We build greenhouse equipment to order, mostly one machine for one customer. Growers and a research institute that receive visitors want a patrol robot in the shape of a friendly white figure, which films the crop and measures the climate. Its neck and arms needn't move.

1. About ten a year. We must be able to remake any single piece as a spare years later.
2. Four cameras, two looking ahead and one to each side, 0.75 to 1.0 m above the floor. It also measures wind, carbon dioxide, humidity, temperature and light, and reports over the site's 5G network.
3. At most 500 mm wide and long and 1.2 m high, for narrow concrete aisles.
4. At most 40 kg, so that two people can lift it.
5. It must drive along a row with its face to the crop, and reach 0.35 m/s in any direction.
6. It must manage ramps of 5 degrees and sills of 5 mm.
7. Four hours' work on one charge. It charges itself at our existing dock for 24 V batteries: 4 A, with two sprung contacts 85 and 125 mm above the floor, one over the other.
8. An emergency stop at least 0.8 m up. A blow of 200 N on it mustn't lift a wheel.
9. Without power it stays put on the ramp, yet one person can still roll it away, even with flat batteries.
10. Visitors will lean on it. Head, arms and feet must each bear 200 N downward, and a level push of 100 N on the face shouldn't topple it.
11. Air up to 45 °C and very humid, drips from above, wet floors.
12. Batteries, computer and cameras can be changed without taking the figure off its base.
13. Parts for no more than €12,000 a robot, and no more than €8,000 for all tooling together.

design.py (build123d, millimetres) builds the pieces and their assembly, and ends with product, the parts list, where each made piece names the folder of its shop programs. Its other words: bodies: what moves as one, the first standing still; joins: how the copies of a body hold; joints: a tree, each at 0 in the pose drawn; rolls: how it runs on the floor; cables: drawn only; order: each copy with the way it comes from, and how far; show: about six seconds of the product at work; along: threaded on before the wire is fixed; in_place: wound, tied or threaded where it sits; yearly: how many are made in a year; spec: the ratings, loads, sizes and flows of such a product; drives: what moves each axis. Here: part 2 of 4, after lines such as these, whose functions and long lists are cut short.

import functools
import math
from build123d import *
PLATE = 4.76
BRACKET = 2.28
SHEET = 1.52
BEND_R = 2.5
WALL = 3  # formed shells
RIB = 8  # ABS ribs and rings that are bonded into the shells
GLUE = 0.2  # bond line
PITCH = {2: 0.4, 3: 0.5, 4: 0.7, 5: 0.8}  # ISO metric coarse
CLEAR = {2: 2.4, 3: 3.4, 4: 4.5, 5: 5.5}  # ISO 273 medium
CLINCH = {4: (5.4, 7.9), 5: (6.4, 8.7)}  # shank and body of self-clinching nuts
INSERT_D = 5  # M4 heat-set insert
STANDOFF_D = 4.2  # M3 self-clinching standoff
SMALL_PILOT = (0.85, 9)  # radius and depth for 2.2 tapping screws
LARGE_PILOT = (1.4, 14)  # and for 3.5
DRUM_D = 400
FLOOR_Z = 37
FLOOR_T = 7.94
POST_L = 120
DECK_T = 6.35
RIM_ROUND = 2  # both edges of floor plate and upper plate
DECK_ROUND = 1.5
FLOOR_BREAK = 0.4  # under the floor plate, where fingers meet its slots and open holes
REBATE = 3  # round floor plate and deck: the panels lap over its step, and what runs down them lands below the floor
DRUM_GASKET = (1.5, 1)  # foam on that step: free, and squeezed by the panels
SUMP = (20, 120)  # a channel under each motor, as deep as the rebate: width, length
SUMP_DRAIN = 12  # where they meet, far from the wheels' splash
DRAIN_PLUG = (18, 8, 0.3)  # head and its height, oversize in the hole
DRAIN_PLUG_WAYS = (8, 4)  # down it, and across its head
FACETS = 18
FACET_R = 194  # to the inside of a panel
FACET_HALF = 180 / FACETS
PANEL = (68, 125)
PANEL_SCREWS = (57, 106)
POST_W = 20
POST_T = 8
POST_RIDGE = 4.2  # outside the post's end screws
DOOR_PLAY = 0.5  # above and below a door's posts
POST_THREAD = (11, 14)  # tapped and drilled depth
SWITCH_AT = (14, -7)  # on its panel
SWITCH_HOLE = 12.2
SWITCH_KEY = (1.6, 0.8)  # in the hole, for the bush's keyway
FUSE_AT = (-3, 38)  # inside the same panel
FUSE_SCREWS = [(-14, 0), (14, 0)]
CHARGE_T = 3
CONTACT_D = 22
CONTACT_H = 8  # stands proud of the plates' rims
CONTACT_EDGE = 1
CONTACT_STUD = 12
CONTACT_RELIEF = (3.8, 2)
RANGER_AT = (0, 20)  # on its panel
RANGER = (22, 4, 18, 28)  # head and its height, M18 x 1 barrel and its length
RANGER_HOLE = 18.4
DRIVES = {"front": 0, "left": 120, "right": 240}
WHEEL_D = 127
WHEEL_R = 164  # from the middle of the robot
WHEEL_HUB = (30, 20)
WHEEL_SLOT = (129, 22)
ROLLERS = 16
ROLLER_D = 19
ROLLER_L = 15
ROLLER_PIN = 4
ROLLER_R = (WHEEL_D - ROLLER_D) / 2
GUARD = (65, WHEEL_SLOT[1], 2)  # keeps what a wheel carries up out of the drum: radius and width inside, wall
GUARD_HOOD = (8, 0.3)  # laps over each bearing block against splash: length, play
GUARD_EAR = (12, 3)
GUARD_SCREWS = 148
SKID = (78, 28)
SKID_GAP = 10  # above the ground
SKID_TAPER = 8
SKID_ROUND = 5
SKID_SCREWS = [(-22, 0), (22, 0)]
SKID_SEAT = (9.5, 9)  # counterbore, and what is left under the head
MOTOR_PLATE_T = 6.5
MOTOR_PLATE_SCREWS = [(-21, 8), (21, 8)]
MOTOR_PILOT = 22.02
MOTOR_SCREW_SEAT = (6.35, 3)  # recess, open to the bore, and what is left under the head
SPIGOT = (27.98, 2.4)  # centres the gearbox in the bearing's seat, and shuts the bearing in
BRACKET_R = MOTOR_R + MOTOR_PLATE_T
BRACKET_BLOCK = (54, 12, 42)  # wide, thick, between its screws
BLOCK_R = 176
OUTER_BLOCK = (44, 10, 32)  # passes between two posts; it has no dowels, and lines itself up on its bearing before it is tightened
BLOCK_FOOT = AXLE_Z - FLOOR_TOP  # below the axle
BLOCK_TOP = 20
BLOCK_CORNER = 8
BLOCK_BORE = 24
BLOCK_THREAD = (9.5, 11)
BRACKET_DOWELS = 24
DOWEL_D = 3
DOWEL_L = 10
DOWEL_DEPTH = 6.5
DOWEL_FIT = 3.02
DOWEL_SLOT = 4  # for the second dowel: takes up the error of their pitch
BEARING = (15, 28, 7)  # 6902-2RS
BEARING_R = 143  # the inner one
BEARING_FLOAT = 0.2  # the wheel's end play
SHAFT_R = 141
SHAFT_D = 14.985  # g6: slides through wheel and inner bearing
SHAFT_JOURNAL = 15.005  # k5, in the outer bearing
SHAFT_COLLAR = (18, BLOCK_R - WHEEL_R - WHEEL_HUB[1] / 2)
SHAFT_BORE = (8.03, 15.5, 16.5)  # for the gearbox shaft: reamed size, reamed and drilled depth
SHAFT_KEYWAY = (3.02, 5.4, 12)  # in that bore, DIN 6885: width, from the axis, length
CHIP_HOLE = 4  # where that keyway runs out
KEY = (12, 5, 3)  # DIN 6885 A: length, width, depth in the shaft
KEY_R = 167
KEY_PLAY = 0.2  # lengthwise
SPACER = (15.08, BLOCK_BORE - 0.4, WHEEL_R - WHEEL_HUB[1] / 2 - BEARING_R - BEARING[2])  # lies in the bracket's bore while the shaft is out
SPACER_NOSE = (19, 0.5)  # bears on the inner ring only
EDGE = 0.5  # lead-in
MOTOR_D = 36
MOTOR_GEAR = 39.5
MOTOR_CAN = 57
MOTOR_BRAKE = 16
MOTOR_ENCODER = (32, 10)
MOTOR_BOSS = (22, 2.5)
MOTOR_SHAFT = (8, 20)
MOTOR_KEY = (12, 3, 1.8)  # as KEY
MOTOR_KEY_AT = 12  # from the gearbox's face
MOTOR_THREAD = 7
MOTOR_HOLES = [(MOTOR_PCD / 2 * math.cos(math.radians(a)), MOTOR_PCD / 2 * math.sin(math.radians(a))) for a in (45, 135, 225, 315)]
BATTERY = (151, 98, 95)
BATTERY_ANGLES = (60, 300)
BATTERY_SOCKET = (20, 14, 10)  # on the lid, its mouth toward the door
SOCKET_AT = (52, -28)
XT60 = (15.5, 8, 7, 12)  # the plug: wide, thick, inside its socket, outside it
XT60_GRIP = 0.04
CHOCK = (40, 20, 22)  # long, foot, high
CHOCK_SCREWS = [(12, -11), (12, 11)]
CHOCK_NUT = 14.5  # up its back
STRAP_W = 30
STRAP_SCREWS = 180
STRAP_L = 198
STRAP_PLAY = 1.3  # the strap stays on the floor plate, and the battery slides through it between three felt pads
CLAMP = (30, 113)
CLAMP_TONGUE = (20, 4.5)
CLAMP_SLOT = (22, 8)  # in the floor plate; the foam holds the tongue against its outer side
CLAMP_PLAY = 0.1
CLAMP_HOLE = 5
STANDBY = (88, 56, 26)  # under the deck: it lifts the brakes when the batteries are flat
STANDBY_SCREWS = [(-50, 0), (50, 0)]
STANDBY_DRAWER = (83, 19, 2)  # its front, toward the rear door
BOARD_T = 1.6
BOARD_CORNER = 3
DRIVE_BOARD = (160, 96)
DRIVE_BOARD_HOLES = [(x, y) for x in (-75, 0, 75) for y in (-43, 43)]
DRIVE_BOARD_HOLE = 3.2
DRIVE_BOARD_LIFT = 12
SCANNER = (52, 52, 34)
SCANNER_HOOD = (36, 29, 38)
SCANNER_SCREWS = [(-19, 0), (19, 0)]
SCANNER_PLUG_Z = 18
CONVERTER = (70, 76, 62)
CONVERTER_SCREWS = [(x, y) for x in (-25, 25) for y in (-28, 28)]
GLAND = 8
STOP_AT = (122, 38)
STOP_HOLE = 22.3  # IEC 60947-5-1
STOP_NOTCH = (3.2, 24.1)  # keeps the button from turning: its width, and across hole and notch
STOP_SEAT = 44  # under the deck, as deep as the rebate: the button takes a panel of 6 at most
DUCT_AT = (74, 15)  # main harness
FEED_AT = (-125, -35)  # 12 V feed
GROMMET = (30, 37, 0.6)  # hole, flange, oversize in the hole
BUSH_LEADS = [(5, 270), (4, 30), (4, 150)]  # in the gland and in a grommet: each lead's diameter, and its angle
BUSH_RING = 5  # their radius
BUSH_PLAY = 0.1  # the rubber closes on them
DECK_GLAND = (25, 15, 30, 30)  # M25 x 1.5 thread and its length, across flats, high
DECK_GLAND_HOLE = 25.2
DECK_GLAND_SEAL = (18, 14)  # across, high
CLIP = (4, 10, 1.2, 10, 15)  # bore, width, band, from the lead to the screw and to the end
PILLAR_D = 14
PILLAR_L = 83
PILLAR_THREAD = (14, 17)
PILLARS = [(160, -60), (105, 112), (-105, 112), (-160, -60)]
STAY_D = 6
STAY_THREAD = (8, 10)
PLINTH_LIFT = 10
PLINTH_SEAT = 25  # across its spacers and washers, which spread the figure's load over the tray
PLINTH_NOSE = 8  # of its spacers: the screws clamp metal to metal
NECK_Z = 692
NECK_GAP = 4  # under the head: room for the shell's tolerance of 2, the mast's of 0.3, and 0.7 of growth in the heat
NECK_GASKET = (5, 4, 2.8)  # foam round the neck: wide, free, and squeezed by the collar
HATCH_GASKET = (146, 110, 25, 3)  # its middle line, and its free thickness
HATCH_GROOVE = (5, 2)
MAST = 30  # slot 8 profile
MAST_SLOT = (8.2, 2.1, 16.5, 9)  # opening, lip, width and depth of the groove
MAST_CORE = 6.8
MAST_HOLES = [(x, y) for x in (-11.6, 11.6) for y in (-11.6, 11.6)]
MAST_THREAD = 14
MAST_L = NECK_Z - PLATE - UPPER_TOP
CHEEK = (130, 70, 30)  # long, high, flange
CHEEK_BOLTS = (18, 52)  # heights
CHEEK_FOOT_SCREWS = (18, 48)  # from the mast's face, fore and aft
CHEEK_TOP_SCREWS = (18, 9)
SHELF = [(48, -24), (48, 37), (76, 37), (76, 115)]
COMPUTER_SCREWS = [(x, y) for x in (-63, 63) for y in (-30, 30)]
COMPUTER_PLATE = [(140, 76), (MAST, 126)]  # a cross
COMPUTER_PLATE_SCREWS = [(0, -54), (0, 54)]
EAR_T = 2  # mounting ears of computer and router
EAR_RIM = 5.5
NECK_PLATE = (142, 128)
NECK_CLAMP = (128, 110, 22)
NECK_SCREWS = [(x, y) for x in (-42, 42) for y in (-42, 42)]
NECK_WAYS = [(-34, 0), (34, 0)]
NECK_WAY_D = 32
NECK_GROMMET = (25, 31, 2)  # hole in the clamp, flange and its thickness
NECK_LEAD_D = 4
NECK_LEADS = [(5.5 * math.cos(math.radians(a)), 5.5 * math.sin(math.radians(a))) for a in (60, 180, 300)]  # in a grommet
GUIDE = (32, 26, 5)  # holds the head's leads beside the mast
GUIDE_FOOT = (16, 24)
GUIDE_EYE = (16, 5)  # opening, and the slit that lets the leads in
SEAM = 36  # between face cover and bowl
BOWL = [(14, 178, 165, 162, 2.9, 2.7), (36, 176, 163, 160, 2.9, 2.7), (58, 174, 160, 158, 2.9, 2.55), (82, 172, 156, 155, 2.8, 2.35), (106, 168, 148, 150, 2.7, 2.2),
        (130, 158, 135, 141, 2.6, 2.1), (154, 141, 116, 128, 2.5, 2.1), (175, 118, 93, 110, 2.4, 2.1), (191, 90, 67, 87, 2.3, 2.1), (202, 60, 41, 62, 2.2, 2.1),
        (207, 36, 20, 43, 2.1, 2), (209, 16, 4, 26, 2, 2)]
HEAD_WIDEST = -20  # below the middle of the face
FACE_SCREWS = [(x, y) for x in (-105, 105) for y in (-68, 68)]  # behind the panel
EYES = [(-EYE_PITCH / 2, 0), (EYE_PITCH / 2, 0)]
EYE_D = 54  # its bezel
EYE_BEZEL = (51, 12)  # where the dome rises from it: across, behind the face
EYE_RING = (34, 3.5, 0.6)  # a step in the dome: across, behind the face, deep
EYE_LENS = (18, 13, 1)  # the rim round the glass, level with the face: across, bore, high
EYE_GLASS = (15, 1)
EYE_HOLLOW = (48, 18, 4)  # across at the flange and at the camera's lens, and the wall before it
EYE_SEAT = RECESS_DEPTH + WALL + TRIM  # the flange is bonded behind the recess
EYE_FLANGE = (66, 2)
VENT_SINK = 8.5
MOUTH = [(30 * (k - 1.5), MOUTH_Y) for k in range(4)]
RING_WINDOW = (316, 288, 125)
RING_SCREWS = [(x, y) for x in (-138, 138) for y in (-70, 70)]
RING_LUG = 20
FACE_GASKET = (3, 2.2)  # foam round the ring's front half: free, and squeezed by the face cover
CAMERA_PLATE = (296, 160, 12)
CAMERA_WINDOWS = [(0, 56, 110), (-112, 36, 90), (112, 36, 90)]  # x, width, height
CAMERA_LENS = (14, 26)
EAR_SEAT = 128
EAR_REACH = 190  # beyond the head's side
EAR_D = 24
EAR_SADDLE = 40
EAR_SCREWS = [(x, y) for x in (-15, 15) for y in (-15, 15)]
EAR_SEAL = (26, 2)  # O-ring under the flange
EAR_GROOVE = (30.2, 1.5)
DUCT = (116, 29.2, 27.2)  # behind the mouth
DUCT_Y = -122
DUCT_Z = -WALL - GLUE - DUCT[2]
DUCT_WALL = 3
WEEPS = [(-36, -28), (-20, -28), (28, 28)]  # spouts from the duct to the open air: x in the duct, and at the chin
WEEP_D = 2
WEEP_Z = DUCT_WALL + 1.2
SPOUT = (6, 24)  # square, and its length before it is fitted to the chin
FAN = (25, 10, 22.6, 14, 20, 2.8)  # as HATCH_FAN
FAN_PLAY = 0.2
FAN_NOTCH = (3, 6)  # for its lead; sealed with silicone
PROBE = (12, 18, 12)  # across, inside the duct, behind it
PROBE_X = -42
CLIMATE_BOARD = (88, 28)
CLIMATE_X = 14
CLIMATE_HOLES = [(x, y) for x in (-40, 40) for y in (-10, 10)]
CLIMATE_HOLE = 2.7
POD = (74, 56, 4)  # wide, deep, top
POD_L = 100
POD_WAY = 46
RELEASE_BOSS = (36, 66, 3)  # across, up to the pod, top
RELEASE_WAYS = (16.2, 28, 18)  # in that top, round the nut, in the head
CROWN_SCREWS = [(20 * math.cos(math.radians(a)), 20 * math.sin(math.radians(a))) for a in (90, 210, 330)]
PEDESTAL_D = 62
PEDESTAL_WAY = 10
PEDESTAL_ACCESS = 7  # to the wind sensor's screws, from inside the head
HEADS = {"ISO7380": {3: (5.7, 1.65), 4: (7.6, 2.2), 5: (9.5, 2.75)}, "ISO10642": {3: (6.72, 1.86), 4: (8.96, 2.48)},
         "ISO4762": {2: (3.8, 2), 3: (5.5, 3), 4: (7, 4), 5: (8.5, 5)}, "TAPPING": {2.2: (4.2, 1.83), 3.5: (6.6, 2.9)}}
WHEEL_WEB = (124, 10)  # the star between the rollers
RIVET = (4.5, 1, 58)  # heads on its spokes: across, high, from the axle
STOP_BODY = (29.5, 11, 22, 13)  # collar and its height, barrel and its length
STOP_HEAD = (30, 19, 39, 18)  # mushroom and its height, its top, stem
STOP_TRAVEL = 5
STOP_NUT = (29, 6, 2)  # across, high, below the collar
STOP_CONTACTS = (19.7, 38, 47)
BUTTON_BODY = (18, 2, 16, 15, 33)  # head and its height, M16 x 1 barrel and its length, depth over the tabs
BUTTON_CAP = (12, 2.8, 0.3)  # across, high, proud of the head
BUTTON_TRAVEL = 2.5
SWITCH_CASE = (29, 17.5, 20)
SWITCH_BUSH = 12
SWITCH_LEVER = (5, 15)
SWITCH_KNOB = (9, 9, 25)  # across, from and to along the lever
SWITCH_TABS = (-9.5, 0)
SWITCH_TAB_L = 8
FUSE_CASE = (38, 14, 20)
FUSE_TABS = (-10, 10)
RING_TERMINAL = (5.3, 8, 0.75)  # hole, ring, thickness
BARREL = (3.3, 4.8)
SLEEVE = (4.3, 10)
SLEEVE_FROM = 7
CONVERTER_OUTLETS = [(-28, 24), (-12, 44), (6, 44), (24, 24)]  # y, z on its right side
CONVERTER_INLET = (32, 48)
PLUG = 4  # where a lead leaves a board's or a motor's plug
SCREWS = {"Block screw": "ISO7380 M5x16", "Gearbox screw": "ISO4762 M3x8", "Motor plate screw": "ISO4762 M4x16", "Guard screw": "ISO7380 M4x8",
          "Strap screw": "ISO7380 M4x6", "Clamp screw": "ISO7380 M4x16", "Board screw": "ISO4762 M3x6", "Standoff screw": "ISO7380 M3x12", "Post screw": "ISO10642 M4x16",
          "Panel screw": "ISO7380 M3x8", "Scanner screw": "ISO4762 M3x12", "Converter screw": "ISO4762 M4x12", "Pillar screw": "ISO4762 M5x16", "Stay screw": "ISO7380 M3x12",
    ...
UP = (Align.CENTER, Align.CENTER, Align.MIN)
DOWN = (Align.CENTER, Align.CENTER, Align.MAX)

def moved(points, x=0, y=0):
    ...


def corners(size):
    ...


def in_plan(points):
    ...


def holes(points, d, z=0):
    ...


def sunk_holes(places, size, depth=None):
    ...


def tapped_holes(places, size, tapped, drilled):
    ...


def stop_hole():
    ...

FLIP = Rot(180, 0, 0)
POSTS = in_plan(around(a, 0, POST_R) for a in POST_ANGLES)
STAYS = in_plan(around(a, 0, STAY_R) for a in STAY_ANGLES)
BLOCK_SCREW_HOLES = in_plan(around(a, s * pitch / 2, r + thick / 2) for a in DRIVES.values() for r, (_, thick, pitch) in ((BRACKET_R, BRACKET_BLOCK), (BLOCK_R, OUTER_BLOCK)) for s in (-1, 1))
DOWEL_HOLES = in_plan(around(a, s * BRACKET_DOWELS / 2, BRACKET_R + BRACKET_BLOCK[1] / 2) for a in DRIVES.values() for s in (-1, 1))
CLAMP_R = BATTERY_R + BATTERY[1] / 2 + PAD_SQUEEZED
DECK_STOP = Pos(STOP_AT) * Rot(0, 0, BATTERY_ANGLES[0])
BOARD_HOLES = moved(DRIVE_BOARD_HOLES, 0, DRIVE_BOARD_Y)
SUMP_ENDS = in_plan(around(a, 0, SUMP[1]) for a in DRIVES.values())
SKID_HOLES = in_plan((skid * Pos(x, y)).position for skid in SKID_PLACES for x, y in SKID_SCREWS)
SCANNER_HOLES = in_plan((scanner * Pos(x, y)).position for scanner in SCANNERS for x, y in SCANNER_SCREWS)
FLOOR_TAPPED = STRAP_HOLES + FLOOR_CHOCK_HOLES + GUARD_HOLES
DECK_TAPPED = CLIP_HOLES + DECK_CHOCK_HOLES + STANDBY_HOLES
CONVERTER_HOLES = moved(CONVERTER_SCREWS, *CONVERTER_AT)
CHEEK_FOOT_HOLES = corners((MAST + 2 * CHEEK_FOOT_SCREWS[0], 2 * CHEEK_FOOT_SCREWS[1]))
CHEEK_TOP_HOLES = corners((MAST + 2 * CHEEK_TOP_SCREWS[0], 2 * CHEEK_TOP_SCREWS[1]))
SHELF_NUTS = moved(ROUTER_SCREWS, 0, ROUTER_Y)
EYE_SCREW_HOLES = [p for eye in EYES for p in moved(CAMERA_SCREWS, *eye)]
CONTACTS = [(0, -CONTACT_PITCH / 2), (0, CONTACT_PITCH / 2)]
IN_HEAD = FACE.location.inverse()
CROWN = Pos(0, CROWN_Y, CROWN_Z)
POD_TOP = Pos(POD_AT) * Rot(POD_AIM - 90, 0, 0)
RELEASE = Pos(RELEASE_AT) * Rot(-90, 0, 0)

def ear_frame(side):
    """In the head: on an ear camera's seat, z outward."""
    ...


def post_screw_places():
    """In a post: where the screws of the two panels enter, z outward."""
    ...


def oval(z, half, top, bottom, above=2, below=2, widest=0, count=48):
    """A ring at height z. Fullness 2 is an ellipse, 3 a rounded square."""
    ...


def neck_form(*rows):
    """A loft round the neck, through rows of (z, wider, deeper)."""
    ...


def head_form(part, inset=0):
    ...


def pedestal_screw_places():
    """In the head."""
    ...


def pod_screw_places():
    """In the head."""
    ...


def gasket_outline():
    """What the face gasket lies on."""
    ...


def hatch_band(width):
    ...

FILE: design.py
def make_eye_dome():
    """A black dome in a bezel, with a ring and a glazed lens rim; z = 0 is the face."""
    (foot, foot_z), (ring_d, ring_z, step), (rim, bore, rim_h) = EYE_BEZEL, EYE_RING, EYE_LENS
    back = EYE_SEAT + EYE_FLANGE[1]
    with BuildPart() as dome:
        with BuildSketch(Plane.XZ):
            with BuildLine():
                body = Polyline((rim / 2, -rim_h), (rim / 2, 0), (0, 0), (0, -back), (EYE_FLANGE[0] / 2, -back), (EYE_FLANGE[0] / 2, -EYE_SEAT), (EYE_D / 2, -EYE_SEAT),
                                (EYE_D / 2, -foot_z), (foot / 2, -foot_z))
                flank = RadiusArc(body @ 1, (ring_d / 2, -ring_z), -foot / 2)
                ledge = Polyline(flank @ 1, (ring_d / 2 - 2 * step, -ring_z), (ring_d / 2 - 2 * step, step - ring_z))
                RadiusArc(ledge @ 1, body @ 0, -ring_d)
            make_face()
        revolve(axis=Axis.Z)
        with Locations((0, 0, -back)):
            Cone(EYE_HOLLOW[0] / 2, EYE_HOLLOW[1] / 2, back - EYE_HOLLOW[2], align=UP, mode=Mode.SUBTRACT)
        CounterBoreHole(bore / 2, EYE_GLASS[0] / 2 + GLUE, EYE_GLASS[1])
    return dome.part


def make_seam_ring():
    # Dressed to fit and bonded into the bowl's mouth, it carries the face cover's gasket and the camera plate
    _, half, top, bottom, above, below = BOWL[1]
    inset = WALL + 3.5 * GLUE
    with BuildPart() as ring:
        with BuildSketch():
            with BuildLine():
                Spline(oval(0, half - inset, top - inset, bottom - inset - GLUE, above, below, HEAD_WIDEST), periodic=True)
            make_face()
            with BuildSketch(mode=Mode.SUBTRACT):
                RectangleRounded(*RING_WINDOW)
                for x, y in RING_SCREWS:
                    SlotCenterPoint((x + math.copysign(RING_LUG, x), y), (x, y), RING_LUG, mode=Mode.SUBTRACT)
        extrude(amount=RIB, dir=(0, 0, 1))
        with BuildSketch(Plane.XY.offset(RIB / 2)) as rebate:
            Circle(2 * half)
            add(gasket_outline(), mode=Mode.SUBTRACT)
        extrude(rebate.sketch, amount=RIB / 2, dir=(0, 0, 1), mode=Mode.SUBTRACT)
        holes(RING_SCREWS, INSERT_D)
    return ring.part


@functools.cache
def make_left_ear_saddle():
    # Gives the ear camera a flat seat inside the bowl
    with BuildPart() as saddle:
        with BuildSketch(Plane(ear_frame(1))):
            RectangleRounded(EAR_SADDLE, EAR_SADDLE, 5)
            Circle(EAR_D / 2 + 0.3, mode=Mode.SUBTRACT)
        extrude(amount=EAR_REACH - EAR_SEAT)
        add(head_form("bowl", WALL + GLUE), mode=Mode.INTERSECT)
        with Locations(ear_frame(1)):
            Hole(EAR_GROOVE[0] / 2, EAR_GROOVE[1])
        with Locations(*[ear_frame(1) * Pos(x, y) for x, y in EAR_SCREWS]):
            Hole(*SMALL_PILOT)
    return saddle.part


def make_right_ear_saddle():
    with BuildPart() as saddle:
        add(mirror(make_left_ear_saddle(), Plane.YZ, mode=Mode.PRIVATE))
    return saddle.part


def make_crown_pedestal():
    """Stands the wind sensor upright on the sloping head."""
    head = (IN_HEAD * CROWN).inverse()
    with BuildPart() as pedestal:
        Cylinder(PEDESTAL_D / 2, 60, align=DOWN)
        add(head * head_form("bowl", -GLUE), mode=Mode.SUBTRACT)
        holes([(0, 0)], PEDESTAL_WAY)
        with Locations(*[Pos(x, y, -60) * FLIP for x, y in CROWN_SCREWS]):
            CounterBoreHole(CLEAR[3] / 2 + 0.1, PEDESTAL_ACCESS / 2, 57, 61)
        with Locations(*[head * place for place in pedestal_screw_places()]):
            Hole(*LARGE_PILOT)
    return pedestal.part


def make_stop_pod():
    """Carries the rear stop button and the brakes' release button on the back of the head."""
    head, release = (IN_HEAD * POD_TOP).inverse(), POD_TOP.inverse() * RELEASE
    across, rise, top = RELEASE_BOSS
    with BuildPart() as pod:
        with BuildSketch():
            SlotOverall(*POD[:2])
        extrude(amount=-POD_L)
        fillet(pod.edges().group_by(Axis.Z)[-1], POD[2] / 2)
        with BuildSketch(Plane(release)):
            SlotCenterPoint((0, -rise / 2), (0, 0), across)
        extrude(amount=-BUTTON_BODY[4])
        add(head * head_form("bowl", -GLUE / 2), mode=Mode.SUBTRACT)  # its screws press the bond line thin
        with Locations((0, 0, -POD[2])):
            Cylinder(POD_WAY / 2, POD_L, align=DOWN, mode=Mode.SUBTRACT)
        extrude(stop_hole(), amount=-POD[2], mode=Mode.SUBTRACT)
        with Locations(release * Pos(0, 0, -top)):
            Hole(RELEASE_WAYS[0] / 2, top)
            Cylinder(RELEASE_WAYS[1] / 2, BUTTON_BODY[4], align=DOWN, mode=Mode.SUBTRACT)
        with Locations(*[head * place for place in pod_screw_places()]):
            Hole(*LARGE_PILOT)
    return pod.part


def make_mouth_duct():
    # The fan stands across it: air comes in by two of the mouth's holes, passes the probe, then the carbon dioxide sensor, and leaves by the other two.
    # It is shut off from the head's warm air: the board is bedded on it in silicone, and its weeps are piped out through the chin
    length, width, height = DUCT
    spouts = [(Vector(start, DUCT_WALL - width / 2, WEEP_Z), Vector(end, DUCT_WALL - width / 2 - SPOUT[1], WEEP_Z)) for start, end in WEEPS]
    with BuildPart() as duct:
        with BuildSketch(Plane.XY.offset(WEEP_Z)):
            for start, end in spouts:
                SlotCenterPoint(*in_plan([(start + end) / 2, end]), SPOUT[0])
        extrude(amount=SPOUT[0] / 2, both=True)
        add(Pos(0, -DUCT_Y, -DUCT_Z) * head_form("face", WALL + GLUE), mode=Mode.INTERSECT)
        with BuildSketch():
            RectangleRounded(length, width, 3)
        extrude(amount=height)
        with BuildSketch(Plane.XY.offset(DUCT_WALL)):
            Rectangle(length - 2 * DUCT_WALL, width - 2 * DUCT_WALL)
        extrude(amount=height - 2 * DUCT_WALL, mode=Mode.SUBTRACT)
        with Locations((CLIMATE_X, 0)):
            Box(CLIMATE_BOARD[0] - 2 * DUCT_WALL, width - 2 * DUCT_WALL, DUCT_WALL, align=UP, mode=Mode.SUBTRACT)
        Box(FAN[1] + FAN_PLAY, FAN[0] + FAN_PLAY, FAN[0] + FAN_PLAY / 2, align=UP, mode=Mode.SUBTRACT)
        Box(FAN_NOTCH[0], width, FAN_NOTCH[1], align=(Align.CENTER, Align.MIN, Align.MIN), mode=Mode.SUBTRACT)
        with Locations(*moved(CLIMATE_HOLES, CLIMATE_X)):
            Cylinder(3, height, align=UP)
            Hole(*SMALL_PILOT)
        with Locations((PROBE_X, 0)):
            Hole(PROBE[0] / 2 + GLUE, DUCT_WALL)
        with Locations(*[(x, y - DUCT_Y, height) for x, y in MOUTH]):
            Hole(VENT_SINK / 2, DUCT_WALL)
        with Locations(*[Plane((start + end) / 2, z_dir=end - start) for start, end in spouts]):
            Cylinder(WEEP_D / 2, SPOUT[1] + DUCT_WALL, mode=Mode.SUBTRACT)
    return duct.part


# ---------------------------------------------------------------- drum

def step_outline(grow=0):
    """What the rebate leaves standing: a flat behind each panel."""
    with BuildSketch() as outline:
        RegularPolygon(FACET_R - DRUM_GASKET[1] + grow, FACETS, major_radius=False)
    return outline.sketch


def sump_outline():
    with BuildSketch() as outline:
        for x, y in SUMP_ENDS:
            SlotCenterPoint((x / 2, y / 2), (x, y), SUMP[0])
    return outline.sketch


def round_plate(thickness, edge):
    with BuildPart() as plate:
        Cylinder(DRUM_D / 2, thickness, align=UP)
        fillet(plate.edges().filter_by(GeomType.CIRCLE), edge)
    return plate.part


def wheel_slots():
    with BuildSketch() as slots:
        with Locations(*[Rot(0, 0, angle) * Pos(0, -WHEEL_R) for angle in DRIVES.values()]):
            RectangleRounded(*WHEEL_SLOT, 4)
    return slots.sketch


def clamp_slots():
    with BuildSketch() as slots:
        with Locations(*[Rot(0, 0, angle) * Pos(0, -CLAMP_R - PLATE - CLAMP_PLAY) for angle in BATTERY_ANGLES]):
            RectangleRounded(*CLAMP_SLOT, 1, align=(Align.CENTER, Align.MIN))
    return slots.sketch


def make_floor_plate():
    with BuildPart() as plate:
        add(round_plate(FLOOR_T - REBATE, RIM_ROUND))
        extrude(step_outline(), amount=FLOOR_T)
        extrude(Pos(0, 0, FLOOR_T) * sump_outline(), amount=-REBATE, mode=Mode.SUBTRACT)
        for slots in (wheel_slots(), clamp_slots()):
            extrude(slots, amount=FLOOR_T, mode=Mode.SUBTRACT)
        holes(DOWEL_HOLES, DOWEL_D - 0.02)  # the dowels are pressed in
        holes(FLOOR_TAPPED, 4)
        chamfer([edge for opening in plate.faces().sort_by(Axis.Z)[0].inner_wires() for edge in opening.edges()], FLOOR_BREAK)
        holes([(0, 0)], SUMP_DRAIN)
        sunk_holes([Pos(x, y) * FLIP for x, y in POSTS], 4)
        holes(BLOCK_SCREW_HOLES, CLEAR[5])
        holes(SKID_HOLES, 5)
        holes(BOARD_HOLES, CLEAR[3])
    return plate.part


def make_skid():
    """It stands on z = 0 with its sole up."""
    height = FLOOR_Z - SKID_GAP
    with BuildPart() as skid:
        with BuildSketch():
            SlotOverall(*SKID)
        extrude(amount=height, taper=SKID_TAPER)
        fillet(skid.edges().group_by(Axis.Z)[-1], SKID_ROUND)
        with Locations(*[(x, y, height) for x, y in SKID_SCREWS]):
            CounterBoreHole(CLEAR[5] / 2, SKID_SEAT[0] / 2, height - SKID_SEAT[1])
    return skid.part


def make_deck():
    with BuildPart() as deck:
        add(Pos(0, 0, REBATE) * round_plate(DECK_T - REBATE, DECK_ROUND))
        extrude(step_outline(), amount=REBATE)
        sunk_holes([(x, y, DECK_T) for x, y in POSTS], 4)
        extrude(DECK_STOP * stop_hole(), amount=DECK_T, mode=Mode.SUBTRACT)
        with Locations(STOP_AT):
            Hole(STOP_SEAT / 2, REBATE)
        holes([DUCT_AT], DECK_GLAND_HOLE)
        holes(PILLARS, CLEAR[5])
        holes(CONVERTER_HOLES, CLEAR[4])
        holes(STAYS + SCANNER_HOLES, CLEAR[3])
        holes(DECK_TAPPED, 4)
    return deck.part


def make_upper_plate():
    """Two people carry the robot by its rim, beside the front pillars."""
    with BuildPart() as plate:
        add(round_plate(PLATE, RIM_ROUND))
        holes([DUCT_AT, FEED_AT], GROMMET[0])
        holes(PILLARS + CHEEK_FOOT_HOLES, CLEAR[5])
        holes(MAST_HOLES, CLEAR[4])
        holes(STAYS, CLEAR[3])
    return plate.part


def post_section():
    """A strip with a ridge that fits the corner between two panels."""
    eaves = POST_W / 2 * math.tan(math.radians(FACET_HALF)) - POST_RIDGE
    return [(0, -POST_RIDGE), (POST_W / 2, eaves), (POST_W / 2, POST_T - POST_RIDGE), (-POST_W / 2, POST_T - POST_RIDGE), (-POST_W / 2, eaves)]


def ridged_post(play):
    with BuildPart() as post:
        with BuildSketch(Plane.XY.offset(play)):
            Polygon(*post_section(), align=None)
        extrude(amount=POST_L - 2 * play)
        with Locations(*post_screw_places()):
            Hole(3 / 2, POST_T + 2)
    return post.part


def make_wall_post():
    with BuildPart() as post:
        add(ridged_post(0))
        tapped_holes([(0, 0, 0), (0, 0, POST_L)], 4, *POST_THREAD)
    return post.part


def make_door_post():
    return ridged_post(DOOR_PLAY)


def panel(thickness, openings=(), d=0):
    with BuildPart() as facet:
        with BuildSketch():
            RectangleRounded(*PANEL, 1)
        extrude(amount=thickness)
        holes(corners(PANEL_SCREWS), CLEAR[3])
        if openings:
            holes(openings, d)
    return facet.part


def make_wall_panel():
    return panel(SHEET)


def make_switch_panel():
    with BuildPart() as facet:
        add(panel(SHEET, moved(FUSE_SCREWS, *FUSE_AT), CLEAR[3]))
        with BuildSketch():
            with Locations(SWITCH_AT):
                Circle(SWITCH_HOLE / 2)
                with Locations((0, SWITCH_BUSH / 2)):
                    Rectangle(SWITCH_KEY[0], 2 * SWITCH_KEY[1], mode=Mode.SUBTRACT)
        extrude(amount=SHEET, mode=Mode.SUBTRACT)
    return facet.part


def make_charging_panel():
    return panel(CHARGE_T, CONTACTS, CLEAR[5])


def make_sensor_panel():
    return panel(SHEET, [RANGER_AT], RANGER_HOLE)


def make_charging_contact():
    with BuildPart() as contact:
        Cylinder(CONTACT_D / 2, CONTACT_H, align=UP)
        Cylinder(5 / 2, CONTACT_STUD, align=DOWN)
        chamfer(contact.edges().group_by(Axis.Z)[-1], CONTACT_EDGE)
        chamfer(contact.edges().group_by(Axis.Z)[0], EDGE)
        Cylinder(5 / 2, CONTACT_RELIEF[1], align=DOWN, mode=Mode.SUBTRACT)
        Cylinder(CONTACT_RELIEF[0] / 2, CONTACT_RELIEF[1], align=DOWN)
    return contact.part


def rod(d, size, thread):
    with BuildPart() as bar:
        Cylinder(d / 2, PILLAR_L, align=UP)
        chamfer(bar.edges().filter_by(GeomType.CIRCLE), 0.3)
        tapped_holes([(0, 0, 0), (0, 0, PILLAR_L)], size, *thread)
    return bar.part


def make_pillar():
    return rod(PILLAR_D, 5, PILLAR_THREAD)


def make_stay():
    return rod(STAY_D, 3, STAY_THREAD)


def make_plinth_spacer():
    with BuildPart() as spacer:
        Cylinder(PLINTH_SEAT / 2, PLINTH_LIFT, align=UP)
        Cylinder(PLINTH_NOSE / 2, PLINTH_LIFT + WALL, align=UP)
        chamfer(spacer.edges().group_by(Axis.Z)[-1], 0.3)
        Hole(CLEAR[5] / 2)
    return spacer.part


def bent_strip(line, thickness, width):
    """Sheet that is bent along a middle line in x and z, and is so wide in y."""
    with BuildLine() as path:
        FilletPolyline(*line, radius=BEND_R + thickness / 2)
    middle = path.wire()
    sides = [middle.offset_2d(thickness / 2, side=side, closed=False) for side in (Side.LEFT, Side.RIGHT)]
    with BuildPart() as strip:
        with BuildSketch(Plane.XZ):
            with BuildLine():
                add(sides)
                for end in (0, 1):
                    across = (middle % end).rotate(Axis.Z, 90) * thickness / 2
                    Line(middle @ end - across, middle @ end + across)
            make_face()
        extrude(amount=width / 2, both=True)
    return strip.part


def strap_line():
    side, low, high = BATTERY[0] / 2 + STRAP_PLAY + SHEET / 2, SHEET / 2, BATTERY[2] + STRAP_PLAY + SHEET / 2
    return [(-STRAP_L / 2, low), (-side, low), (-side, high), (side, high), (side, low), (STRAP_L / 2, low)]


def make_battery_strap():
    with BuildPart() as strap:
        add(bent_strip(strap_line(), SHEET, STRAP_W))
        holes([(-STRAP_SCREWS / 2, 0), (STRAP_SCREWS / 2, 0)], CLEAR[4])
    return strap.part


def chock_line():
    return [(SHEET / 2, CHOCK[2]), (SHEET / 2, SHEET / 2), (CHOCK[1], SHEET / 2)]


def make_battery_chock():
    """One on the floor plate stops the battery; one under the deck has the nut for its clamp."""
    with BuildPart() as chock:
        add(bent_strip(chock_line(), SHEET, CHOCK[0]))
        holes(CHOCK_SCREWS, CLEAR[4])
        with Locations(Pos(0, 0, CHOCK_NUT) * Rot(0, 90, 0)):
            Hole(CLINCH[4][0] / 2, 2 * SHEET)
    return chock.part


def make_battery_clamp():
    """Its tongue stands in the floor plate, and one screw draws its top in; the screw has 6 mm of thread in hand when the foam begins to bear."""
    with BuildPart() as clamp:
        with BuildSketch() as flat:
            Rectangle(*CLAMP, align=(Align.CENTER, Align.MIN))
            fillet(flat.vertices().group_by(Axis.Y)[-1], 6)
            Rectangle(*CLAMP_TONGUE, align=(Align.CENTER, Align.MAX))
            fillet(flat.vertices().group_by(Axis.Y)[0], 2)
        extrude(amount=PLATE)
        holes([(0, POST_L - CHOCK_NUT)], CLAMP_HOLE)
    return clamp.part


# ---------------------------------------------------------------- wheel drive; z runs outward along the axle

def block_sketch(width, foot=BLOCK_FOOT):
    with BuildSketch() as outline:
        with Locations((0, (BLOCK_TOP - foot) / 2)):
            Rectangle(width, BLOCK_TOP + foot)
        fillet(outline.vertices().group_by(Axis.Y)[-1], BLOCK_CORNER)
    return outline.sketch


def foot_places(pitch, thickness):
    return [Pos(side * pitch / 2, -BLOCK_FOOT, thickness / 2) * Rot(90, 0, 0) for side in (-1, 1)]


def bearing_block(width, thickness, pitch, seat):
    with BuildPart() as block:
        extrude(block_sketch(width), amount=thickness)
        Hole(BLOCK_BORE / 2)
        Hole(BEARING[1] / 2, seat)  # H7
        chamfer(block.edges().filter_by(GeomType.CIRCLE).group_by(Axis.Z)[0].sort_by(SortBy.RADIUS)[-1], EDGE)
        tapped_holes(foot_places(pitch, thickness), 5, *BLOCK_THREAD)
    return block.part


def make_bearing_block():
    return bearing_block(*OUTER_BLOCK, BEARING[2] + BEARING_FLOAT)


def make_drive_bracket():
    round_place, slot_place = foot_places(BRACKET_DOWELS, BRACKET_BLOCK[1])
    with BuildPart() as bracket:
        add(bearing_block(*BRACKET_BLOCK, BEARING_R + BEARING[2] - BRACKET_R))
        holes(MOTOR_PLATE_SCREWS, 4)
        with Locations(round_place):
            Hole(DOWEL_FIT / 2, DOWEL_DEPTH)
            Hole(DOWEL_D / 2 - 0.1, DOWEL_DEPTH + 1)
        with BuildSketch(Plane(slot_place)):
            SlotOverall(DOWEL_SLOT, DOWEL_FIT)
        extrude(amount=-DOWEL_DEPTH, mode=Mode.SUBTRACT)
    return bracket.part

def make_motor_plate():
    with BuildPart() as plate:
        extrude(block_sketch(BRACKET_BLOCK[0], BLOCK_FOOT - EDGE), amount=MOTOR_PLATE_T)
        Cylinder(SPIGOT[0] / 2, MOTOR_PLATE_T + SPIGOT[1], align=UP)
        Hole(MOTOR_PILOT / 2)
        holes(MOTOR_HOLES, CLEAR[3])
        with BuildSketch(Plane.XY.offset(MOTOR_SCREW_SEAT[1])):
            for screw in MOTOR_HOLES[:2]:
                SlotCenterPoint((0, 0), screw, MOTOR_SCREW_SEAT[0])
        extrude(amount=MOTOR_PLATE_T, mode=Mode.SUBTRACT)
        holes(MOTOR_PLATE_SCREWS, CLEAR[4])
    return plate.part


def make_wheel_shaft():
    """A through axle with the outer bearing pressed on: it slides in through wheel, spacer and inner bearing, and onto the gearbox's key."""
    collar = BLOCK_R - SHAFT_R
    with BuildPart() as shaft:
        Cylinder(SHAFT_D / 2, collar, align=UP)
        with Locations((0, 0, collar)):
            Cylinder(SHAFT_JOURNAL / 2, BEARING[2], align=UP)
            Cylinder(SHAFT_COLLAR[0] / 2, SHAFT_COLLAR[1], align=DOWN)
        ends = shaft.edges().filter_by(GeomType.CIRCLE).group_by(Axis.Z)
        chamfer(ends[0] + ends[-1], EDGE)
        Hole(SHAFT_BORE[0] / 2, SHAFT_BORE[1])
        chamfer(shaft.edges().group_by(Axis.Z)[0].sort_by(SortBy.RADIUS)[0], 0.3)
        Hole(SHAFT_BORE[0] / 2 - 0.115, SHAFT_BORE[2])
        Box(SHAFT_KEYWAY[1], SHAFT_KEYWAY[0], SHAFT_KEYWAY[2], align=(Align.MIN, Align.CENTER, Align.MIN), mode=Mode.SUBTRACT)
        with Locations(Pos(0, 0, SHAFT_KEYWAY[2] + 1) * Rot(0, 90, 0)):
            Cylinder(CHIP_HOLE / 2, SHAFT_D, align=UP, mode=Mode.SUBTRACT)
        with BuildSketch(Plane((0, SHAFT_D / 2 - KEY[2], KEY_R - SHAFT_R), x_dir=(0, 0, 1), z_dir=(0, 1, 0))):
            SlotOverall(KEY[0] + KEY_PLAY, KEY[1])
        extrude(amount=KEY[1], mode=Mode.SUBTRACT)
    return shaft.part


def ring(bore, outside, height):
    with BuildPart() as piece:
        Cylinder(outside / 2, height, align=UP)
        Hole(bore / 2)
    return piece.part


def make_wheel_spacer():
    bore, outside, length = SPACER
    with BuildPart() as spacer:
        Cylinder(SPACER_NOSE[0] / 2, SPACER_NOSE[1], align=UP)
        with Locations((0, 0, length)):
            Cylinder(outside / 2, length - SPACER_NOSE[1], align=DOWN)
        Hole(bore / 2)
    return spacer.part


def make_wheel_guard():
    radius, width, wall = GUARD
    lap, play = GUARD_HOOD
    with BuildPart() as guard:
        for grow, mode in ((wall, Mode.ADD), (0, Mode.SUBTRACT)):
            with BuildSketch():
                Circle(radius + grow)
                Rectangle(2 * (radius + grow), radius + grow, align=(Align.CENTER, Align.MAX))
                split(bisect_by=Plane.XZ.offset(BLOCK_FOOT), keep=Keep.BOTTOM)
            extrude(amount=width / 2 + grow, both=True, mode=mode)
            for (wide, _, _), side in ((BRACKET_BLOCK, -1), (OUTER_BLOCK, 1)):
                with BuildSketch():
                    add(block_sketch(wide))
                    offset(amount=play + grow)
                    split(bisect_by=Plane.XZ.offset(BLOCK_FOOT), keep=Keep.BOTTOM)
                extrude(amount=side * (width / 2 + lap), mode=mode)
        chamfer(guard.edges().group_by(Axis.Z)[-1].filter_by(lambda e: e.length > 2 * wall), EDGE)
        with BuildSketch(Plane.XZ.offset(BLOCK_FOOT)):
            SlotCenterToCenter(GUARD_SCREWS, GUARD_EAR[0])
            Rectangle(2 * radius, width, mode=Mode.SUBTRACT)
            with GridLocations(GUARD_SCREWS, 0, 2, 1):
                Circle(CLEAR[4] / 2, mode=Mode.SUBTRACT)
        extrude(amount=-GUARD_EAR[1])
    return guard.part


# ---------------------------------------------------------------- mast, shelf and head frame

def mast_section():
    opening, lip, wide, deep = MAST_SLOT
    face, floor = MAST / 2, MAST / 2 - deep
    half = [(opening / 2, face), (opening / 2, face - lip), (wide / 2, face - lip), (wide / 2, wide / 2 + 1.6), (floor - 1.6, floor)]
    with BuildSketch() as section:
        RectangleRounded(MAST, MAST, 2)
        with PolarLocations(0, 4):
            Polygon(*half[::-1], *[(-x, y) for x, y in half], align=None, mode=Mode.SUBTRACT)
        Circle(MAST_CORE / 2, mode=Mode.SUBTRACT)
        with Locations(*MAST_HOLES):
            Circle((4 - PITCH[4]) / 2, mode=Mode.SUBTRACT)
    return section.sketch


def make_mast():
    with BuildPart() as mast:
        extrude(mast_section(), amount=MAST_L)
        with Locations(*[(x, y, z) for x, y in MAST_HOLES for z in (0, MAST_L)]):
            Hole(4 / 2, MAST_THREAD)
    return mast.part


def cheek_line():
    half = BRACKET / 2
    return [(CHEEK[2], half), (half, half), (half, CHEEK[1] - half), (CHEEK[2], CHEEK[1] - half)]


def make_mast_cheek():
    """A channel on each side of the mast: it braces the mast and carries the shelf."""
    with BuildPart() as cheek:
        add(bent_strip(cheek_line(), BRACKET, CHEEK[0]))
        with Locations(*[(CHEEK_FOOT_SCREWS[0], side * CHEEK_FOOT_SCREWS[1], 0) for side in (-1, 1)]):
            Hole(CLINCH[5][0] / 2, 2 * BRACKET)
        with Locations(*[(CHEEK_TOP_SCREWS[0], side * CHEEK_TOP_SCREWS[1], CHEEK[1]) for side in (-1, 1)]):
            Hole(CLINCH[4][0] / 2, 2 * BRACKET)
        with Locations(*[Pos(0, 0, z) * Rot(0, 90, 0) for z in CHEEK_BOLTS]):
            Hole(CLEAR[5] / 2, 2 * BRACKET)
    return cheek.part


def make_shelf():
    with BuildPart() as shelf:
        with BuildSketch() as flat:
            Polygon(*SHELF, *[(-x, y) for x, y in SHELF[::-1]], align=None)
            fillet(flat.vertices(), 6)
            RectangleRounded(MAST + 2, MAST + 2, 2, mode=Mode.SUBTRACT)
        extrude(amount=BRACKET)
        holes(CHEEK_TOP_HOLES, CLEAR[4])
        holes(SHELF_NUTS, CLINCH[4][0])
    return shelf.part


def make_computer_plate():
    with BuildPart() as plate:
        with BuildSketch() as flat:
            for size in COMPUTER_PLATE:
                Rectangle(*size)
            fillet(flat.vertices(), 6)
        extrude(amount=BRACKET)
        holes(COMPUTER_PLATE_SCREWS, CLEAR[5])
        holes(COMPUTER_SCREWS, CLINCH[4][0])
    return plate.part


def make_cable_guide():
    """Its screw runs along x."""
    reach, width, height = GUIDE
    with BuildPart() as guide:
        with BuildSketch(Plane.YZ):
            RectangleRounded(*GUIDE_FOOT, 2)
            Circle(CLEAR[5] / 2, mode=Mode.SUBTRACT)
        extrude(amount=BRACKET)
        with BuildSketch(Plane.XY.offset(GUIDE_FOOT[1] / 2 - height / 2)):
            RectangleRounded(reach, width, 4, align=(Align.MIN, Align.CENTER))
            with Locations((NECK_WAYS[1][0] - MAST / 2, 0)):
                RectangleRounded(GUIDE_EYE[0], GUIDE_EYE[0], 3, mode=Mode.SUBTRACT)
                Rectangle(reach, GUIDE_EYE[1], align=(Align.MIN, Align.CENTER), mode=Mode.SUBTRACT)
        extrude(amount=height)
    return guide.part


def make_neck_plate():
    with BuildPart() as plate:
        with BuildSketch():
            SlotOverall(*NECK_PLATE)
        extrude(amount=PLATE)
        sunk_holes([(x, y, PLATE) for x, y in MAST_HOLES], 4)
        holes(NECK_WAYS, NECK_WAY_D)
        holes(NECK_SCREWS, CLINCH[5][0])
    return plate.part


def make_neck_clamp():
    """Spreads the neck screws' force over the head's floor."""
    with BuildPart() as clamp:
        with BuildSketch():
            RectangleRounded(*NECK_CLAMP)
        extrude(amount=BRACKET)
        holes(NECK_WAYS, NECK_GROMMET[0])
        holes(NECK_SCREWS, CLEAR[5])
    return clamp.part


def make_camera_plate():
    with BuildPart() as plate:
        with BuildSketch():
            RectangleRounded(*CAMERA_PLATE)
            for x, width, height in CAMERA_WINDOWS:
                with Locations((x, 0)):
                    RectangleRounded(width, height, 8, mode=Mode.SUBTRACT)
        extrude(amount=BRACKET)
        holes(EYES, CAMERA_LENS[0] + 1)
        holes(EYE_SCREW_HOLES, CLEAR[2])
        holes(RING_SCREWS, CLEAR[4])
        holes(FACE_SCREWS, STANDOFF_D)
    return plate.part


def board(size, screws, d):
    with BuildPart() as bare:
        with BuildSketch():
            RectangleRounded(*size, BOARD_CORNER)
        extrude(amount=BOARD_T)
        holes(screws, d)
    return bare.part


def make_drive_board():
    return board(DRIVE_BOARD, DRIVE_BOARD_HOLES, DRIVE_BOARD_HOLE)


def make_climate_board():
    return board(CLIMATE_BOARD, CLIMATE_HOLES, CLIMATE_HOLE)


# ---------------------------------------------------------------- standard parts

@functools.cache
def make_screw(name):
    standard, size = SCREWS[name].split()
    d, length = (float(n) for n in size.lstrip("M").split("x"))
    across, high = HEADS[standard][d]
    top = 0 if standard == "ISO10642" else high
    with BuildPart() as screw:
        Cylinder(d / 2, length, align=DOWN)
        chamfer(screw.edges().group_by(Axis.Z)[0], 0.12 * d)
        if standard == "ISO10642":
            Cone(d / 2, across / 2, high, align=DOWN)
        elif standard == "ISO4762":
            Cylinder(across / 2, high, align=UP)
        else:
            with BuildSketch(Plane.XZ):
                with BuildLine():
                    rim = Polyline((0.4 * d, high), (0, high), (0, 0), (across / 2, 0), (across / 2, 0.15 * high))
                    RadiusArc(rim @ 1, rim @ 0, -0.6 * across)
                make_face()
            revolve(axis=Axis.Z)
        with BuildSketch(Plane.XY.offset(top)):
            RegularPolygon(d / 3, 6)
        extrude(amount=-0.35 * d, mode=Mode.SUBTRACT)
    return screw.part


def make_bearing_ring(bore, outside, seat):
    with BuildPart() as race:
        add(ring(bore, outside, BEARING[2]))
        chamfer(race.edges().filter_by(GeomType.CIRCLE).filter_by(lambda e: abs(2 * e.radius - seat) < 0.01), 0.3)
    return race.part


def make_dowel():
    with BuildPart() as dowel:
        Cylinder(DOWEL_D / 2, DOWEL_L, align=UP)
        chamfer(dowel.edges().filter_by(GeomType.CIRCLE), 0.3)
    return dowel.part


def make_nut(size, flats, height):
    with BuildPart() as nut:
        with BuildSketch():
            RegularPolygon(flats / 2, 6, major_radius=False)
        extrude(amount=height)
        Hole(size / 2)
    return nut.part


def make_clinch_nut(size):
    shank, body = CLINCH[size]
    with BuildPart() as nut:
        Cylinder(body / 2, 2, align=UP)
        Cylinder(shank / 2, 0.9, align=DOWN)
        Hole(size / 2)
    return nut.part


def make_insert():
    with BuildPart() as insert:
        Cylinder(INSERT_D / 2, RIB, align=DOWN)
        Hole(4 / 2)
    return insert.part


def make_board_standoff():
    with BuildPart() as standoff:
        with BuildSketch():
            RegularPolygon(5.5 / 2, 6, major_radius=False, rotation=30)
        extrude(amount=DRIVE_BOARD_LIFT)
        Hole(3 / 2)
    return standoff.part


def make_hammer_nut():
    with BuildPart() as nut:
        Box(7.8, 16, 4.2, align=DOWN)
        chamfer(nut.edges().filter_by(Axis.X).group_by(Axis.Z)[0], 1.8)
        Box(7.8, 7.8, 1.6, align=UP)
        Hole(5 / 2)
    return nut.part


def make_key(length, width, _):
    with BuildPart() as key:
        with BuildSketch():
            SlotOverall(length, width)
        extrude(amount=width)
    return key.part


def make_ear_seal():
    bore, cord = EAR_SEAL
    with BuildPart() as seal:
        Torus((bore + cord) / 2, cord / 2)
    return seal.part


def make_hatch_gasket():
    with BuildPart() as gasket:
        extrude(hatch_band(HATCH_GROOVE[0] - 1), amount=HATCH_GASKET[3])
    return gasket.part


def make_face_gasket():
    # Its outside is drawn at the slope of the face cover's wall
    free, squeezed = FACE_GASKET
    with BuildPart() as gasket:
        add(Pos(0, 0, SEAM) * head_form("face", WALL + squeezed - free))
        Box(DRUM_D, DRUM_D, RIB / 2, align=UP, mode=Mode.INTERSECT)
        extrude(gasket_outline(), amount=RIB, both=True, mode=Mode.SUBTRACT)
    return gasket.part


def make_drum_gasket():
    with BuildPart() as gasket:
        extrude(step_outline(DRUM_GASKET[0]), amount=REBATE)
        extrude(step_outline(), amount=REBATE, mode=Mode.SUBTRACT)
    return gasket.part


def make_neck_gasket():
    wide, free, _ = NECK_GASKET
    top = NECK_Z - NECK_GAP
    with BuildPart() as gasket:
        for grow, mode in ((free, Mode.ADD), (0, Mode.SUBTRACT)):
            add(neck_form((top - wide, grow, grow), (top, grow, grow)), mode=mode)
    return gasket.part


def lead_holes():
    for d, angle in BUSH_LEADS:
        with PolarLocations(BUSH_RING, 1, angle):
            Hole((d + BUSH_PLAY) / 2)


def make_grommet():
    """It opens to take its leads; the slit isn't drawn"""
    hole, flange, over = GROMMET
    with BuildPart() as grommet:
        Cylinder((hole + over) / 2, PLATE, align=UP)
        Cone(hole / 2 - 0.5, hole / 2 + 0.8, 2, align=DOWN)
        with Locations((0, 0, PLATE)):
            Cylinder(flange / 2, 2, align=UP)
        lead_holes()
    return grommet.part


def make_drain_plug():
    head, high, over = DRAIN_PLUG
    down, across = DRAIN_PLUG_WAYS
    with BuildPart() as plug:
        Cylinder((SUMP_DRAIN + over) / 2, FLOOR_T - REBATE, align=UP)
        chamfer(plug.edges().group_by(Axis.Z)[-1], EDGE)
        Cylinder(head / 2, high, align=DOWN)
        with Locations((0, 0, -high / 2)):
            Cylinder(down / 2, high + FLOOR_T, align=UP, mode=Mode.SUBTRACT)
            Cylinder(across / 2, 2 * head, rotation=(0, 90, 0), mode=Mode.SUBTRACT)
    return plug.part


def make_gland_body():
    """Its sealing ring and its dome nut are drawn in one with it"""
    thread, length, flats, high = DECK_GLAND
    with BuildPart() as body:
        Cylinder(flats / 2 - 1, high, align=UP)
        fillet(body.edges().group_by(Axis.Z)[-1], 4)
        with BuildSketch(Plane.XY, Plane.XY.offset(high / 3)):
            RegularPolygon(flats / 2, 6, major_radius=False)
        extrude(amount=high / 4)
        Cylinder(thread / 2, length, align=DOWN)
        chamfer(body.edges().group_by(Axis.Z)[0], EDGE)
        Hole(DECK_GLAND_SEAL[0] / 2)
    return body.part


def make_gland_insert():
    with BuildPart() as insert:
        Cylinder(DECK_GLAND_SEAL[0] / 2, DECK_GLAND_SEAL[1], align=DOWN)
        lead_holes()
    return insert.part


def make_neck_grommet():
    """It opens to take its leads; the slit isn't drawn"""
    hole, flange, lip = NECK_GROMMET
    with BuildPart() as grommet:
        with Locations((0, 0, -lip / 2), (0, 0, BRACKET + lip / 2)):
            Cylinder(flange / 2, lip)
        fillet(grommet.edges().filter_by(GeomType.CIRCLE), 0.4 * lip)
        Cylinder(hole / 2, BRACKET, align=UP)
        holes(NECK_LEADS, NECK_LEAD_D + BUSH_PLAY)
    return grommet.part


def disc(d, height):
    with BuildPart() as piece:
        Cylinder(d / 2, height, align=UP)
    return piece.part


def make_cable_clip():
    """The lead runs along y."""
    bore, width, band, screw, end = CLIP
    with BuildPart() as clip:
        Box(end, width, 2 * band + 0.2, align=(Align.MIN, Align.CENTER, Align.MIN))
        fillet(clip.edges().filter_by(Axis.Z).group_by(Axis.X)[-1], 0.4 * width)
        with Locations(Pos(0, 0, bore / 2 + band) * Rot(90, 0, 0)):
            Cylinder(bore / 2 + band, width)
            Hole(bore / 2)
        holes([(screw, 0)], 4.4)
    return clip.part


def make_ring_terminal():
    """The lead leaves along +x."""
    hole, across, thick = RING_TERMINAL
    with BuildPart() as terminal:
        with BuildSketch():
            Circle(across / 2)
            Rectangle(SLEEVE_FROM - 0.2, 0.85 * BARREL[0], align=(Align.MIN, Align.CENTER))
            Circle(hole / 2, mode=Mode.SUBTRACT)
        extrude(amount=thick)
        add(Pos(SLEEVE_FROM - 0.8, 0, BARREL[0] / 2) * Rot(0, 90, 0) * ring(BARREL[0] - 2 * thick, *BARREL))
    return terminal.part


def make_terminal_sleeve():
    with BuildPart() as sleeve:
        add(Pos(SLEEVE_FROM, 0, BARREL[0] / 2) * Rot(0, 90, 0) * ring(BARREL[0] + 0.06, *SLEEVE))
    return sleeve.part


# ---------------------------------------------------------------- bought units

def make_gearbox():
    with BuildPart() as gearbox:
        Cylinder(MOTOR_D / 2, MOTOR_GEAR, align=DOWN)
        chamfer(gearbox.edges().filter_by(GeomType.CIRCLE), 0.4)
        Cylinder(MOTOR_BOSS[0] / 2, MOTOR_BOSS[1], align=UP)
        with Locations(*MOTOR_HOLES):
            Hole(3 / 2, MOTOR_THREAD)
        Hole(MOTOR_SHAFT[0] / 2 + 0.1, MOTOR_THREAD)
    return gearbox.part


def make_motor():
    with BuildPart() as motor:
        with Locations((0, 0, -MOTOR_GEAR)):
            Cylinder(MOTOR_D / 2 - 0.1, MOTOR_CAN, align=DOWN)
        fillet(motor.edges().group_by(Axis.Z)[0], 1)
    return motor.part


def make_brake():
    """On the motor's tail, with the encoder behind it and the eight-way plug on top."""
    across, length = MOTOR_ENCODER
    with BuildPart() as brake:
        with Locations((0, 0, -MOTOR_GEAR - MOTOR_CAN)):
            Cylinder(MOTOR_D / 2, MOTOR_BRAKE, align=DOWN)
            chamfer(brake.edges().filter_by(GeomType.CIRCLE), 0.4)
            with Locations((0, 0, -MOTOR_BRAKE - length / 2)):
                Cylinder(across / 2, length)
                Box(18, across / 2 + PLUG, 6, align=(Align.CENTER, Align.MIN, Align.CENTER))
    return brake.part


def make_gearbox_shaft():
    d, length = MOTOR_SHAFT
    with BuildPart() as shaft:
        with Locations((0, 0, length)):
            Cylinder(d / 2, length + MOTOR_THREAD, align=DOWN)
        chamfer(shaft.edges().group_by(Axis.Z)[-1], 0.4)
        with BuildSketch(Plane((d / 2 - MOTOR_KEY[2], 0, MOTOR_KEY_AT), x_dir=(0, 0, 1), z_dir=(1, 0, 0))):
            SlotOverall(*MOTOR_KEY[:2])
        extrude(amount=d, mode=Mode.SUBTRACT)
    return shaft.part


def roller_places():
    """In a wheel; z runs along the roller's pin."""
    return [Rot(0, 0, k * 360 / ROLLERS) * Pos(0, -ROLLER_R) * Rot(0, 90, 0) for k in range(ROLLERS)]


def make_wheel_star():
    with BuildPart() as star:
        with BuildSketch():
            Circle(WHEEL_WEB[0] / 2)
            with PolarLocations(WHEEL_D / 2, ROLLERS):
                Rectangle(2 * ROLLER_D + 1.6, ROLLER_L + 0.6, mode=Mode.SUBTRACT)
            with PolarLocations(29, ROLLERS // 2):
                Circle(7, mode=Mode.SUBTRACT)
        extrude(amount=WHEEL_WEB[1] / 2, both=True)
        with PolarLocations(RIVET[2], ROLLERS, 180 / ROLLERS):
            Cylinder(RIVET[0] / 2, WHEEL_WEB[1] + 2 * RIVET[1])
        Cylinder(WHEEL_HUB[0] / 2, WHEEL_HUB[1])
        with Locations(*roller_places()):
            Cylinder(ROLLER_PIN / 2, ROLLER_L + 1)
        Hole(BEARING[0] / 2 + 0.015)
        chamfer(star.edges().filter_by(GeomType.CIRCLE).filter_by(lambda e: abs(e.radius - BEARING[0] / 2) < 0.1), EDGE)
        with Locations((0, BEARING[0] / 2)):
            Box(KEY[1], 4.6, WHEEL_HUB[1], mode=Mode.SUBTRACT)  # DIN 6885 keyway
    return star.part


def make_roller():
    end = math.sqrt((WHEEL_D / 2) ** 2 - (ROLLER_L / 2) ** 2) - ROLLER_R
    with BuildPart() as roller:
        with BuildSketch(Plane.XZ):
            with BuildLine():
                bore = Polyline((end, -ROLLER_L / 2), (ROLLER_PIN / 2 + 0.05, -ROLLER_L / 2), (ROLLER_PIN / 2 + 0.05, ROLLER_L / 2), (end, ROLLER_L / 2))
                ThreePointArc(bore @ 1, (ROLLER_D / 2, 0), bore @ 0)
            make_face()
        revolve(axis=Axis.Z)
    return roller.part


def case(size, corner):
    with BuildPart() as block:
        with BuildSketch():
            RectangleRounded(*size[:2], corner)
        extrude(amount=size[2])
    return block.part


def make_battery():
    with BuildPart() as battery:
        add(case(BATTERY, 4))
        fillet(battery.edges().group_by(Axis.Z)[0] + battery.edges().group_by(Axis.Z)[-1], 3)
        with Locations((*SOCKET_AT, BATTERY[2] + BATTERY_SOCKET[2] / 2)):
            Box(*BATTERY_SOCKET, align=(Align.CENTER, Align.MIN, Align.CENTER))
            Box(XT60[0], XT60[2], XT60[1], align=(Align.CENTER, Align.MIN, Align.CENTER), mode=Mode.SUBTRACT)
    return battery.part


def make_battery_plug():
    wide, thick, inside, outside = XT60
    with BuildPart() as plug:
        Box(wide + XT60_GRIP, thick + XT60_GRIP, inside, align=DOWN)
        Box(wide + 0.5, thick + 0.5, outside, align=UP)
    return plug.part


def make_ranger():
    head, high, barrel, length = RANGER
    with BuildPart() as ranger:
        Cylinder(head / 2, high, align=UP)
        fillet(ranger.edges().group_by(Axis.Z)[-1], 1.5)
        Cylinder(barrel / 2, length, align=DOWN)
    return ranger.part


def make_scanner_body():
    with BuildPart() as body:
        add(case(SCANNER, 4))
        with Locations(Pos(0, 0, SCANNER_PLUG_Z) * Rot(0, 90, 0)):
            Cylinder(5, SCANNER[0] + 2 * GLAND)
        with Locations(*[Pos(x, -SCANNER[1] / 2, SCANNER_PLUG_Z) * Rot(90, 0, 0) for x in (-10, 0, 10)]):
            Hole(2, 0.6)  # lamps and key
        with Locations(*SCANNER_SCREWS):
            Hole(3 / 2, 9)
    return body.part


def make_scanner_hood():
    with BuildPart() as hood:
        Cone(SCANNER_HOOD[0] / 2, SCANNER_HOOD[1] / 2, SCANNER_HOOD[2], align=UP)
        fillet(hood.edges().group_by(Axis.Z)[-1], 3)
    return hood.part


def make_converter():
    with BuildPart() as converter:
        add(case(CONVERTER, 8))
        fillet(converter.edges().group_by(Axis.Z)[-1], 3)
        with Locations(*[Pos(-CONVERTER[0] / 2, y, z) * Rot(0, 90, 0) for y, z in CONVERTER_OUTLETS], Pos(CONVERTER[0] / 2, *CONVERTER_INLET) * Rot(0, 90, 0)):
            Cylinder(5, 2 * GLAND)
        with Locations(*CONVERTER_SCREWS):
            Hole(4 / 2, 8)
    return converter.part


def make_stop_body():
    collar, high, barrel, length = STOP_BODY
    with BuildPart() as body:
        Cylinder(collar / 2, high, align=UP)
        fillet(body.edges().group_by(Axis.Z)[-1], 1.2)
        Cylinder(barrel / 2, length, align=DOWN)
        Box(STOP_NOTCH[0] - 0.4, STOP_NOTCH[1] - STOP_HOLE / 2 - 0.3, STOP_NUT[2], align=(Align.CENTER, Align.MIN, Align.MAX))
        with Locations((0, 0, high)):
            Hole(STOP_HEAD[3] / 2 + 0.15, STOP_TRAVEL + 1)
    return body.part


def make_stop_head():
    across, high, top, stem = STOP_HEAD
    with BuildPart() as head:
        with Locations((0, 0, top)):
            Cylinder(across / 2, high, align=DOWN)
            fillet(head.edges().group_by(Axis.Z)[-1], high / 2)
            Cylinder(stem / 2, top - STOP_BODY[1] + 1, align=DOWN)
    return head.part


def make_stop_nut():
    with BuildPart() as nut:
        with BuildSketch(Plane.XY.offset(-STOP_NUT[2])):
            Circle(STOP_NUT[0] / 2)
            with PolarLocations(STOP_NUT[0] / 2, 12):
                Circle(0.05 * STOP_NUT[0], mode=Mode.SUBTRACT)
            Circle(STOP_BODY[2] / 2, mode=Mode.SUBTRACT)
        extrude(amount=-STOP_NUT[1])
    return nut.part


def make_stop_contacts():
    with BuildPart() as contacts:
        with Locations((0, 0, -STOP_BODY[3])):
            Box(STOP_BODY[0], STOP_BODY[0], 6, align=DOWN)
            Box(*STOP_CONTACTS[:2], STOP_CONTACTS[2] - STOP_BODY[3], align=DOWN)
    return contacts.part


def make_release_body():
    head, high, barrel, length, depth = BUTTON_BODY
    with BuildPart() as body:
        Cylinder(head / 2, high, align=UP)
        chamfer(body.edges().group_by(Axis.Z)[-1], 0.8)
        Cylinder(barrel / 2, length, align=DOWN)
        Cylinder(barrel / 2 - 1, depth, align=DOWN)  # with its tabs in their plug
        with Locations((0, 0, high)):
            Hole(BUTTON_CAP[0] / 2 + 0.1, BUTTON_CAP[1] - BUTTON_CAP[2] + BUTTON_TRAVEL)
    return body.part


def make_switch_body():
    with BuildPart() as body:
        Box(*SWITCH_CASE, align=DOWN)
        Cylinder(SWITCH_BUSH / 2, SWITCH_BUSH, align=UP)
        with Locations((0, 0, SWITCH_BUSH)):
            Hole(4.37, 9)
        with Locations((SWITCH_BUSH / 2, 0, 0)):
            Box(2 * SWITCH_KEY[1] + 0.3, SWITCH_KEY[0] + 0.3, SWITCH_BUSH, align=UP, mode=Mode.SUBTRACT)
        with Locations(*[(x, 0, -SWITCH_CASE[2]) for x in SWITCH_TABS]):
            Box(0.8, 6.3, SWITCH_TAB_L, align=DOWN)
    return body.part


def make_switch_lever():
    with BuildPart() as lever:
        Sphere(4.32)
        Cylinder(SWITCH_LEVER[0] / 2, SWITCH_LEVER[1], align=UP)
    return lever.part


def make_switch_knob():
    across, start, end = SWITCH_KNOB
    with BuildPart() as knob:
        with Locations((0, 0, start)):
            Cylinder(across / 2, end - start, align=UP)
        fillet(knob.edges().group_by(Axis.Z)[-1], 1.5)
        Hole(SWITCH_LEVER[0] / 2, SWITCH_LEVER[1])
    return knob.part


def make_fuse_holder():
    with BuildPart() as holder:
        Box(*FUSE_CASE, align=DOWN)
        fillet(holder.edges().filter_by(Axis.Z), 2)
        with Locations(*FUSE_SCREWS):
            Hole(3 / 2, 6)
        with Locations(*[(x, 0, -FUSE_CASE[2]) for x in FUSE_TABS]):
            Box(0.8, 6.3, SWITCH_TAB_L, align=DOWN)
    return holder.part


def eared_case(size, screws):
    with BuildPart() as unit:
        add(case(size, 3))
        add(case((2 * (screws[-1][0] + EAR_RIM), 2 * (screws[-1][1] + EAR_RIM), EAR_T), 5))
        holes(screws, CLEAR[4])
    return unit.part


def make_standby_battery():
    wide, high, proud = STANDBY_DRAWER
    with BuildPart() as holder:
        add(eared_case(STANDBY, STANDBY_SCREWS))
        with Locations((0, -STANDBY[1] / 2, STANDBY[2] - proud)):
            Box(wide, 2 * proud, high, align=DOWN)  # the drawer is drawn shut, and without its cells
    return holder.part
